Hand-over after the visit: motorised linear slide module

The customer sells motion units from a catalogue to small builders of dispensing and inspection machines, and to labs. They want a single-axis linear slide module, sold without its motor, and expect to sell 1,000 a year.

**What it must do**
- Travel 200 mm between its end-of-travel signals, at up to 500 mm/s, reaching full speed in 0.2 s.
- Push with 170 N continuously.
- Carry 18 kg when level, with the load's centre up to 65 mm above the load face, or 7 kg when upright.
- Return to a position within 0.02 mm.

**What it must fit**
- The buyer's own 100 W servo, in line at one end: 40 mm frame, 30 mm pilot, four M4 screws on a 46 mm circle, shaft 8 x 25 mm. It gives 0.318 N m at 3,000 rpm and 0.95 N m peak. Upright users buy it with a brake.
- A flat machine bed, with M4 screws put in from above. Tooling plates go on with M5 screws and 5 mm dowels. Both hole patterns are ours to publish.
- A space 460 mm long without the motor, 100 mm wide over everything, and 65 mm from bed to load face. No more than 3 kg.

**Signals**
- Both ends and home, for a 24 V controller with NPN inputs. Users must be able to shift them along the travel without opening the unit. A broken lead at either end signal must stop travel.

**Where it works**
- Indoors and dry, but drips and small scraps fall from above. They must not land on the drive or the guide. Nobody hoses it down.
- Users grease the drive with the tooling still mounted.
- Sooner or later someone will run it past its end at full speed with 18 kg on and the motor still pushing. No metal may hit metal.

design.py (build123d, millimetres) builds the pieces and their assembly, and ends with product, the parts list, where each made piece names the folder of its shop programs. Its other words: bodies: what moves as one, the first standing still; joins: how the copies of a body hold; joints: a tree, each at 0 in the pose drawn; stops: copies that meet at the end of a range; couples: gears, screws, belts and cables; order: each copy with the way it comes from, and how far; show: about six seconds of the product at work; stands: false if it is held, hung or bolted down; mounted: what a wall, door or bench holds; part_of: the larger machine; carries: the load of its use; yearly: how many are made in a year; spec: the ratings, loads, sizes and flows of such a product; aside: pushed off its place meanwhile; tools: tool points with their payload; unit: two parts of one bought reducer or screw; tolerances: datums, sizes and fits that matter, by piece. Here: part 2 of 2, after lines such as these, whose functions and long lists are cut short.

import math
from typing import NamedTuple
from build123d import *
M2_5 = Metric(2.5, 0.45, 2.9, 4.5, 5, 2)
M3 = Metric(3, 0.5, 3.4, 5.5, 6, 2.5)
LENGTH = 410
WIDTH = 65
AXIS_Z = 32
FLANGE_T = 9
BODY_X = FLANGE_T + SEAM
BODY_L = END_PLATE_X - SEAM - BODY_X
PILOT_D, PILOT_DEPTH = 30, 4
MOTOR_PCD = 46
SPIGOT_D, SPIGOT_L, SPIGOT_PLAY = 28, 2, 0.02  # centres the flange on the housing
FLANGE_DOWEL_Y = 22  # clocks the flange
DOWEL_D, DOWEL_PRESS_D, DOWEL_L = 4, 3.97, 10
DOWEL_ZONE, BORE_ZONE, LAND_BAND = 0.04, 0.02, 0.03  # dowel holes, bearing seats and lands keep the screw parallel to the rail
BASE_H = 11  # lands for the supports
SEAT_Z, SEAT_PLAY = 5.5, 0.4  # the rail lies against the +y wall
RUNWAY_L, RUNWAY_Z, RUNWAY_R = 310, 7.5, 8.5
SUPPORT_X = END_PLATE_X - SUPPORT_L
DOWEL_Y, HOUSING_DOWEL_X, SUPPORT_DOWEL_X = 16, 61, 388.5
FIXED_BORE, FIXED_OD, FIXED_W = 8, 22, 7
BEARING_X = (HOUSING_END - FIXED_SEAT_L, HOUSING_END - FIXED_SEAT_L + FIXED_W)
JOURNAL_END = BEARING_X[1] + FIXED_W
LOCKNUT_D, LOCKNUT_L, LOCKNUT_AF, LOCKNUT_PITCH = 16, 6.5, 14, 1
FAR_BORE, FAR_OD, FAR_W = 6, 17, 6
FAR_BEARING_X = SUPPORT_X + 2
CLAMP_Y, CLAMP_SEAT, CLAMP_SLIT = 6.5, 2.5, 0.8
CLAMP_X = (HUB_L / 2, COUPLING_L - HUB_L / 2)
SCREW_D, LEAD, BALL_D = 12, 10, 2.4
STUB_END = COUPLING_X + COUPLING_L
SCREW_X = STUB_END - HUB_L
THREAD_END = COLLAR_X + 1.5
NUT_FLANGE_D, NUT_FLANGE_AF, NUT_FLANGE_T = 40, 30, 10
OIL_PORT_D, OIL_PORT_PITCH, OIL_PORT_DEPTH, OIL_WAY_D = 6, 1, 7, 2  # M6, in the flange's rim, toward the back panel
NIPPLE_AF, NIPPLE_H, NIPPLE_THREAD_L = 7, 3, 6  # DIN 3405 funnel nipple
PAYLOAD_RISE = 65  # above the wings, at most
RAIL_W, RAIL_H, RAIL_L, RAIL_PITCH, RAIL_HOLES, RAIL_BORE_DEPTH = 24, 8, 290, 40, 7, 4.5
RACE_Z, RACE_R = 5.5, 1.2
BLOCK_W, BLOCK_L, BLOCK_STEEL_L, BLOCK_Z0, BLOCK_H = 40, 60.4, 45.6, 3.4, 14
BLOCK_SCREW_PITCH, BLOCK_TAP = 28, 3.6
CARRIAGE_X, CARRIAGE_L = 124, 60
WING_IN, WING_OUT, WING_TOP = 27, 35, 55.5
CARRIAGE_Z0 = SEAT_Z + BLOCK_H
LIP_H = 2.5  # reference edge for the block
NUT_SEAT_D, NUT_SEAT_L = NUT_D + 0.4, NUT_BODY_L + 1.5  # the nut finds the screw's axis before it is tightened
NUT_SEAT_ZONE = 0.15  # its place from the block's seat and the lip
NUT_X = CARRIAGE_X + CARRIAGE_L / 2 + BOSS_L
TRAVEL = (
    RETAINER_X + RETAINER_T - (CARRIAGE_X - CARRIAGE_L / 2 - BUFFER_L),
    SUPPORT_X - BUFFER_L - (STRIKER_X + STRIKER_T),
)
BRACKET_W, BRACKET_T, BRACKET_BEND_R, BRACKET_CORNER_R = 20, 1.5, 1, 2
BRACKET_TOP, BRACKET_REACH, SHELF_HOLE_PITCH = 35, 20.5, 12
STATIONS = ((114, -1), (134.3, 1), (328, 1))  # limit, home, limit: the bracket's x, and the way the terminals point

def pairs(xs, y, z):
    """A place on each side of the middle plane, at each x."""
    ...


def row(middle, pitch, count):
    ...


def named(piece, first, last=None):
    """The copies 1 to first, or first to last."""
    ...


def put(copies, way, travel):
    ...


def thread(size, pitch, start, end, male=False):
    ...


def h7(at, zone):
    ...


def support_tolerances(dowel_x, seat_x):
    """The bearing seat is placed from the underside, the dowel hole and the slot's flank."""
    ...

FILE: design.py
UP, TO_MOTOR, TO_FAR, TO_NEAR, TO_BACK = [0, 0, 1], [-1, 0, 0], [1, 0, 0], [0, -1, 0], [0, 1, 0]
EXTRUDED = {"material": "aluminium 6063-T6", "finish": "anodised aluminium"}
MILLED = {"material": "aluminium 6061-T6", "finish": "anodised aluminium"}
BLACKENED = {"material": "steel C45", "finish": "blackened steel"}
GUIDE = {"bought": "linear guide MGW12H: rail 24 x 8 x 290 with one long ball block, light preload",
         "material": "hardened steel", "finish": "steel"}
BALL_SCREW = {"bought": "ball screw 12 x 10 C7, rolled and hardened, ends machined, with flanged nut SFS1210, "
                        "efficiency guaranteed at 90 % or more",
              "material": "hardened steel", "finish": "steel"}
FIXED_BEARING = {"bought": "angular contact ball bearing 708AC-2RZ 8x22x7, sealed, greased, of a matched DF pair, light preload",
                 "material": "bearing steel 100Cr6", "finish": "steel"}
FAR_BEARING = {"bought": "ball bearing 606ZZ 6x17x6", "material": "bearing steel 100Cr6", "finish": "steel"}
BASE_DOWEL_X = (HOUSING_DOWEL_X - BODY_X, SUPPORT_DOWEL_X - BODY_X)
SPIGOT_TOP = AXIS_Z + (SPIGOT_D - SPIGOT_PLAY) / 2
TURN = 360 / LEAD  # degrees of the screw for each mm

# The slide is sold without motor, driver and leads; all supplies are the host's:
#   motor     100 W AC servo, 0.318 N m at 3000 rpm, with its encoder (and brake, if upright), on the host's 220 V
#             driver; the host's stop button takes its torque away
#   24 V DC   3 x 35 mA, to the plug of each slot sensor: plus, light-on select, NPN output (100 mA), 0 V
#   inputs    sensor 1 to the driver's reverse limit, 2 to home, 3 to the forward limit; the flag trips each limit
#             4.5 mm before its buffers; lit is closed, so a broken lead stops travel too
product = {
    "name": "Ball screw linear slide module, 65 x 200",
    "yearly": 1000,
    "part_of": "dispensing or inspection machine",
    "stands": False,
    "mounted": ["Base-1"],
    "pieces": {
        "Base": {"folder": "base", **EXTRUDED},
        "Side panel": {"folder": "side_panel", **EXTRUDED},
        "Back panel": {"folder": "back_panel", **EXTRUDED},
        "Cover": {"folder": "cover", **EXTRUDED},
        "Motor flange": {"folder": "motor_flange", **MILLED},
        "End plate": {"folder": "end_plate", **MILLED},
        "Bearing housing": {"folder": "bearing_housing", **MILLED},
        "Far support": {"folder": "far_support", **MILLED},
        "Carriage": {"folder": "carriage", **MILLED},
        "Retainer": {"folder": "retainer", **BLACKENED},
        "Collar": {"folder": "collar", **BLACKENED},
        "Locknut": {"folder": "locknut", **BLACKENED, "threads": [
            thread(FIXED_BORE, LOCKNUT_PITCH, (0, 0, 0), (LOCKNUT_L, 0, 0))]},
        "Lock pad": {"folder": "lock_pad", "material": "brass C360", "finish": "brass"},
        "Buffer": {"folder": "buffer", "material": "TPU", "finish": "dark grey rubber"},
        "Buffer foot": {"folder": "buffer_foot", "material": "free-cutting steel 11SMnPb30", "finish": "blackened steel"},
        "Striker": {"folder": "striker", "material": "mild steel S235", "finish": "blackened steel"},
        "Flag": {"folder": "flag", "material": "stainless steel 304", "finish": "stainless steel"},
        "Sensor bracket": {"folder": "sensor_bracket", "material": "steel DC01", "finish": "blackened steel"},
        "Nut plate": {"folder": "nut_plate", "material": "mild steel S235", "finish": "zinc steel"},
        "Guide rail": {**GUIDE, "grams": 430},
        "Guide block": {**GUIDE, "grams": 100, "threads": [
            thread(M3.d, M3.pitch, (x, y, z), (x, y, z - BLOCK_TAP))
            for x, y, z in pairs(row(0, BLOCK_SCREW_PITCH, 2), BLOCK_SCREW_PITCH / 2, BLOCK_H)]},
        "Ball screw": {**BALL_SCREW, "grams": 275, "threads": [
            thread(FIXED_BORE, LOCKNUT_PITCH, (STUB_END - SCREW_X, 0, 0), (THREAD_END - SCREW_X, 0, 0), male=True)]},
        "Ball nut": {**BALL_SCREW, "grams": 160, "threads": [
            thread(OIL_PORT_D, OIL_PORT_PITCH, (NUT_FLANGE_T / 2, NUT_FLANGE_D / 2, 0),
                   (NUT_FLANGE_T / 2, NUT_FLANGE_D / 2 - OIL_PORT_DEPTH, 0))]},
        "Grease nipple": {"bought": "funnel grease nipple DIN 3405 A M6, straight", "material": "steel", "finish": "zinc steel",
                          "grams": 2, "threads": [thread(OIL_PORT_D, OIL_PORT_PITCH, (0, 0, 0), (0, 0, -NIPPLE_THREAD_L), male=True)]},
        "Fixed bearing outer ring": {**FIXED_BEARING, "grams": 9},
        "Fixed bearing inner ring": {**FIXED_BEARING, "grams": 3},
        "Far bearing outer ring": {**FAR_BEARING, "grams": 4.5},
        "Far bearing inner ring": {**FAR_BEARING, "grams": 1.5},
        "Coupling": {"bought": "double disc clamp coupling 19 x 27, bores 8 and 6, 1 N m", "material": "aluminium",
                     "finish": "aluminium", "grams": 15, "threads": [
            thread(M2_5.d, M2_5.pitch, (x, CLAMP_Y, -CLAMP_SLIT / 2), (x, CLAMP_Y, -CLAMP_Y)) for x in CLAMP_X]},
        "Slot sensor": {"bought": "slot photomicrosensor EE-SX674, 5 to 24 V 35 mA, NPN, four plug terminals",
                        "material": "PBT", "finish": "black plastic", "grams": 3},
        "Clip": {"bought": "DIN6799 5"},
        "Dowel": {"bought": "ISO2338 4x10"},
        "Set screw": {"bought": "ISO4026 M3x3"},
        "Rail screw": {"bought": "ISO4762 M4x8"},
        "Housing screw": {"bought": "ISO4762 M4x16"},
        "Support screw": {"bought": "ISO4762 M4x30"},
        "Flange screw": {"bought": "ISO4762 M4x12", "finish": "stainless steel"},
        "Retainer screw": {"bought": "ISO4762 M3x10"},
        "Nut screw": {"bought": "ISO4762 M4x20"},
        "Block screw": {"bought": "ISO4762 M3x6"},
        "Buffer screw": {"bought": "ISO7380 M3x6"},
        "Clamp screw": {"bought": "ISO4762 M2.5x8"},
        "Panel screw": {"bought": "ISO10642 M3x8", "finish": "stainless steel"},
        "End plate screw": {"bought": "ISO10642 M3x10", "finish": "stainless steel"},
        "Cover screw": {"bought": "ISO10642 M3x8", "finish": "stainless steel"},
        "Bracket screw": {"bought": "ISO4017 M3x6", "finish": "blackened steel"},  # a spanner sets it from above, behind the sensor
        "Sensor screw": {"bought": "ISO7380 M3x6"},
        "Flag screw": {"bought": "ISO7380 M2.5x6", "finish": "stainless steel"},
    },
    "bodies": {
        "frame": ["Base-1"],
        "carriage": ["Carriage-1", "Guide block-1", "Ball nut-1", "Grease nipple-1", "Flag-1", *named("Striker", 2),
                     *named("Buffer", 2), *named("Buffer foot", 2), *named("Buffer screw", 2), *named("Nut screw", 4),
                     *named("Block screw", 4), *named("Flag screw", 2)],
        "spindle": ["Ball screw-1", *named("Fixed bearing inner ring", 2), "Far bearing inner ring-1", "Collar-1",
                    "Locknut-1", "Lock pad-1", "Set screw-1", "Coupling-1", *named("Clamp screw", 2), "Clip-1"],
    },
    "joins": [
        *([dowel, "Base-1", "press"] for dowel in named("Dowel", 4)),
        ["Dowel-5", "Bearing housing-1", "press"],
        *([buffer, foot, "overmould"] for buffer, foot in zip(named("Buffer", 4), named("Buffer foot", 4))),
        ["Clip-1", "Ball screw-1", "snap"],
        ["Coupling-1", "Ball screw-1", "clamp"],
    ],
    "joints": [
        {"name": "travel", "type": "slide", "on": "frame", "moves": "carriage",
         "at": [CARRIAGE_X, 0, SEAT_Z + RACE_Z], "axis": TO_FAR, "range": list(TRAVEL)},
        {"name": "screw", "type": "hinge", "on": "frame", "moves": "spindle",
         "at": [JOURNAL_END, 0, AXIS_Z], "axis": TO_MOTOR, "range": [end * TURN for end in TRAVEL]},
    ],
    "couples": [{"follows": "travel", "drive": "screw", "ratio": 1 / TURN, "between": ["Ball nut-1", "Ball screw-1"], "unit": True}],
    "stops": [
        {"joint": "travel", "at": TRAVEL[0], "between": ["Buffer-1", "Retainer-1"]},
        {"joint": "travel", "at": TRAVEL[1], "between": ["Striker-1", "Buffer-3"]},
    ],
    "tolerances": {
        "Base": {"general": "ISO 2768-mK",  # from the rail's seat and its shoulder
                 "datums": [[BODY_L / 2, 0, SEAT_Z], [BODY_L / 2, RAIL_W / 2, (SEAT_Z + RUNWAY_Z) / 2]],
                 "features": [
                     *(h7((x, DOWEL_Y + DOWEL_PRESS_D / 2, BASE_H - DOWEL_L / 4), DOWEL_ZONE) for x in BASE_DOWEL_X),
                     *({"at": list(land), "place": LAND_BAND} for land in pairs(BASE_DOWEL_X, DOWEL_Y + DOWEL_D, BASE_H))]},
        "Bearing housing": support_tolerances(HOUSING_DOWEL_X - FLANGE_T, BEARING_X[1] - FLANGE_T),
        "Far support": support_tolerances(SUPPORT_DOWEL_X - SUPPORT_X, FAR_BEARING_X + FAR_W / 2 - SUPPORT_X),
        "Carriage": {"general": "ISO 2768-mK",  # from the block's seat and the lip
                     "datums": [[0, BLOCK_SCREW_PITCH / 2, CARRIAGE_Z0], [0, BLOCK_W / 2, CARRIAGE_Z0 - LIP_H / 2]],
                     "features": [{"at": [0, 0, AXIS_Z + NUT_SEAT_D / 2], "size": "JS9", "position": NUT_SEAT_ZONE}]},
        "Motor flange": {"general": "ISO 2768-mK",  # from its back, the spigot and the dowel hole
                         "datums": [[FLANGE_T, 0, BASE_H], [FLANGE_T + SPIGOT_L / 2, 0, SPIGOT_TOP],
                                    [FLANGE_T - DOWEL_L / 4, FLANGE_DOWEL_Y, AXIS_Z]],
                         "features": [h7((PILOT_DEPTH / 2, 0, AXIS_Z + PILOT_D / 2), BORE_ZONE),
                                      {"at": [FLANGE_T + SPIGOT_L / 2, 0, SPIGOT_TOP], "size": "js7"}]},
    },
    "tools": [{"on": "Carriage-1", "at": [CARRIAGE_X, 0, WING_TOP], "payload_kg": 18}],
    "carries": [{"on": ["Carriage-1"], "newtons": 177}],
    "order": [  # every screw goes in with medium threadlocker, but for those of coupling, sensors and sensor brackets
        {"put": ["Base-1"]},
        put(named("Dowel", 2), UP, 25),
        put(["Guide rail-1", "Guide block-1"], UP, 25),
        put(named("Rail screw", 3, RAIL_HOLES), UP, 20),  # all rail screws to 2 N m only: their threads in the base are short
        {**put(named("Rail screw", 2), UP, 20), "aside": {"Guide block-1": [BLOCK_L, 0, 0]}},
        {"group": "fixed end", "steps": [
            {"put": ["Bearing housing-1"]},
            put("Dowel-5", TO_MOTOR, 15),
            *(put([f"Fixed bearing outer ring-{k}", f"Fixed bearing inner ring-{k}"], TO_FAR, 20) for k in (1, 2)),
            put("Retainer-1", TO_FAR, 10),
            put(named("Retainer screw", 4), TO_FAR, 20)]},  # crosswise, to 0.6 N m
        put("@fixed end", UP, 20),
        put(named("Housing screw", 4), UP, 55),
        *({"group": f"buffer {k}", "steps": [{"put": [f"Buffer foot-{k}"]}, put(f"Buffer-{k}", TO_MOTOR, 10)]}
          for k in range(1, 5)),  # the polyurethane is moulded onto its foot, not pushed on
        {"group": "slider", "steps": [
            {"put": ["Carriage-1"]},
            *(put(f"@buffer {k}", TO_MOTOR, 10) for k in (1, 2)),
            put(named("Buffer screw", 2), TO_MOTOR, 25)]},
        put("@slider", UP, 20),
        put(named("Block screw", 4), UP, 45),
        {"group": "drive", "steps": [
            {"put": ["Ball screw-1", "Ball nut-1"]},
            put("Grease nipple-1", TO_BACK, 10),
            put(["Far bearing outer ring-1", "Far bearing inner ring-1"], TO_FAR, 15),
            put("Clip-1", UP, 15)]},
        put("@drive", TO_FAR, LENGTH - SCREW_X),  # through the carriage, into the fixed bearings
        {"group": "far end", "steps": [
            {"put": ["Far support-1"]},
            *(put(f"@buffer {k}", TO_MOTOR, 10) for k in (3, 4)),
            put(named("Buffer screw", 3, 4), TO_MOTOR, 25)]},
        put("@far end", TO_FAR, 40),
        put(named("Dowel", 3, 4), UP, 50),
        put("Collar-1", TO_MOTOR, 55),
        put("Locknut-1", TO_MOTOR, 50),
        put("Lock pad-1", UP, 20),
        put("Set screw-1", UP, 20),
        put("Coupling-1", TO_MOTOR, 45),
        put(named("Clamp screw", 2), UP, 30),
        put("Striker-1", UP, 35),  # the screw now lies in both its bearings, and holds the nut on its axis
        put(named("Nut screw", 2), TO_FAR, LENGTH - NUT_X + 10),  # on a long straight driver, through the far support
        put("Striker-2", UP, 35),
        put(named("Nut screw", 3, 4), TO_FAR, LENGTH - NUT_X + 10),
        put(named("Support screw", 2), UP, 55),
        put("Motor flange-1", TO_MOTOR, 15),
        put(named("Flange screw", 4), TO_MOTOR, 25),
        put("Side panel-1", TO_NEAR, 20),
        put(named("Panel screw", 4), TO_NEAR, 20),
        put("Back panel-1", TO_BACK, 20),
        put(named("Panel screw", 5, 8), TO_BACK, 20),
        put("End plate-1", TO_FAR, 10),
        put(named("End plate screw", 4), TO_FAR, 15),
        *(put(f"Nut plate-{k}", TO_FAR, LENGTH + BRACKET_W - x) for k, (x, _) in enumerate(STATIONS, 1)),
        *(put(bracket, TO_NEAR, 15) for bracket in named("Sensor bracket", 3)),
        put(named("Bracket screw", 6), TO_NEAR, 30),
        *(put(sensor, UP, 35) for sensor in named("Slot sensor", 3)),
        put(named("Sensor screw", 6), UP, 35),
        put("Flag-1", UP, 25),
        put(named("Flag screw", 2), TO_NEAR, 25),
        put("Cover-1", UP, 15),
        put(named("Cover screw", 4), UP, 15),
    ],
    "show": [
        {"move": {"screw": 197 * TURN}, "seconds": 1.8},
        {"move": {"screw": 150 * TURN}, "seconds": 0.8},
        {"move": {"screw": 100 * TURN}, "seconds": 0.8},
        {"move": {"screw": 50 * TURN}, "seconds": 0.8},
        {"move": {"screw": -3.5 * TURN}, "seconds": 1.2},
        {"move": {"screw": 0}, "seconds": 0.6},
    ],
    "spec": {
        "size": [LENGTH, WING_OUT + WIDTH / 2 + BRACKET_REACH, WING_TOP],
        "grams": 2700,
        "volts": 24,
        "mates": [["Motor flange-1", f"PCD {MOTOR_PCD}"], ["Carriage-1", "M5"]],
        "work": [{"drive": "screw", "by": "motor", "out": "travel", "travel": 200, "newtons": 170, "rated": 318}],
        "loads": [{"on": "Carriage-1", "newtons": 177, "way": [0, 0, -1]}, {"on": "Carriage-1", "newtons": 170, "way": TO_FAR},
                  {"on": "Carriage-1", "newtons": 455, "way": TO_FAR,  # the payload's inertia at the motor's peak torque
                   "at": [CARRIAGE_X, 0, WING_TOP + PAYLOAD_RISE]}],
    },
}
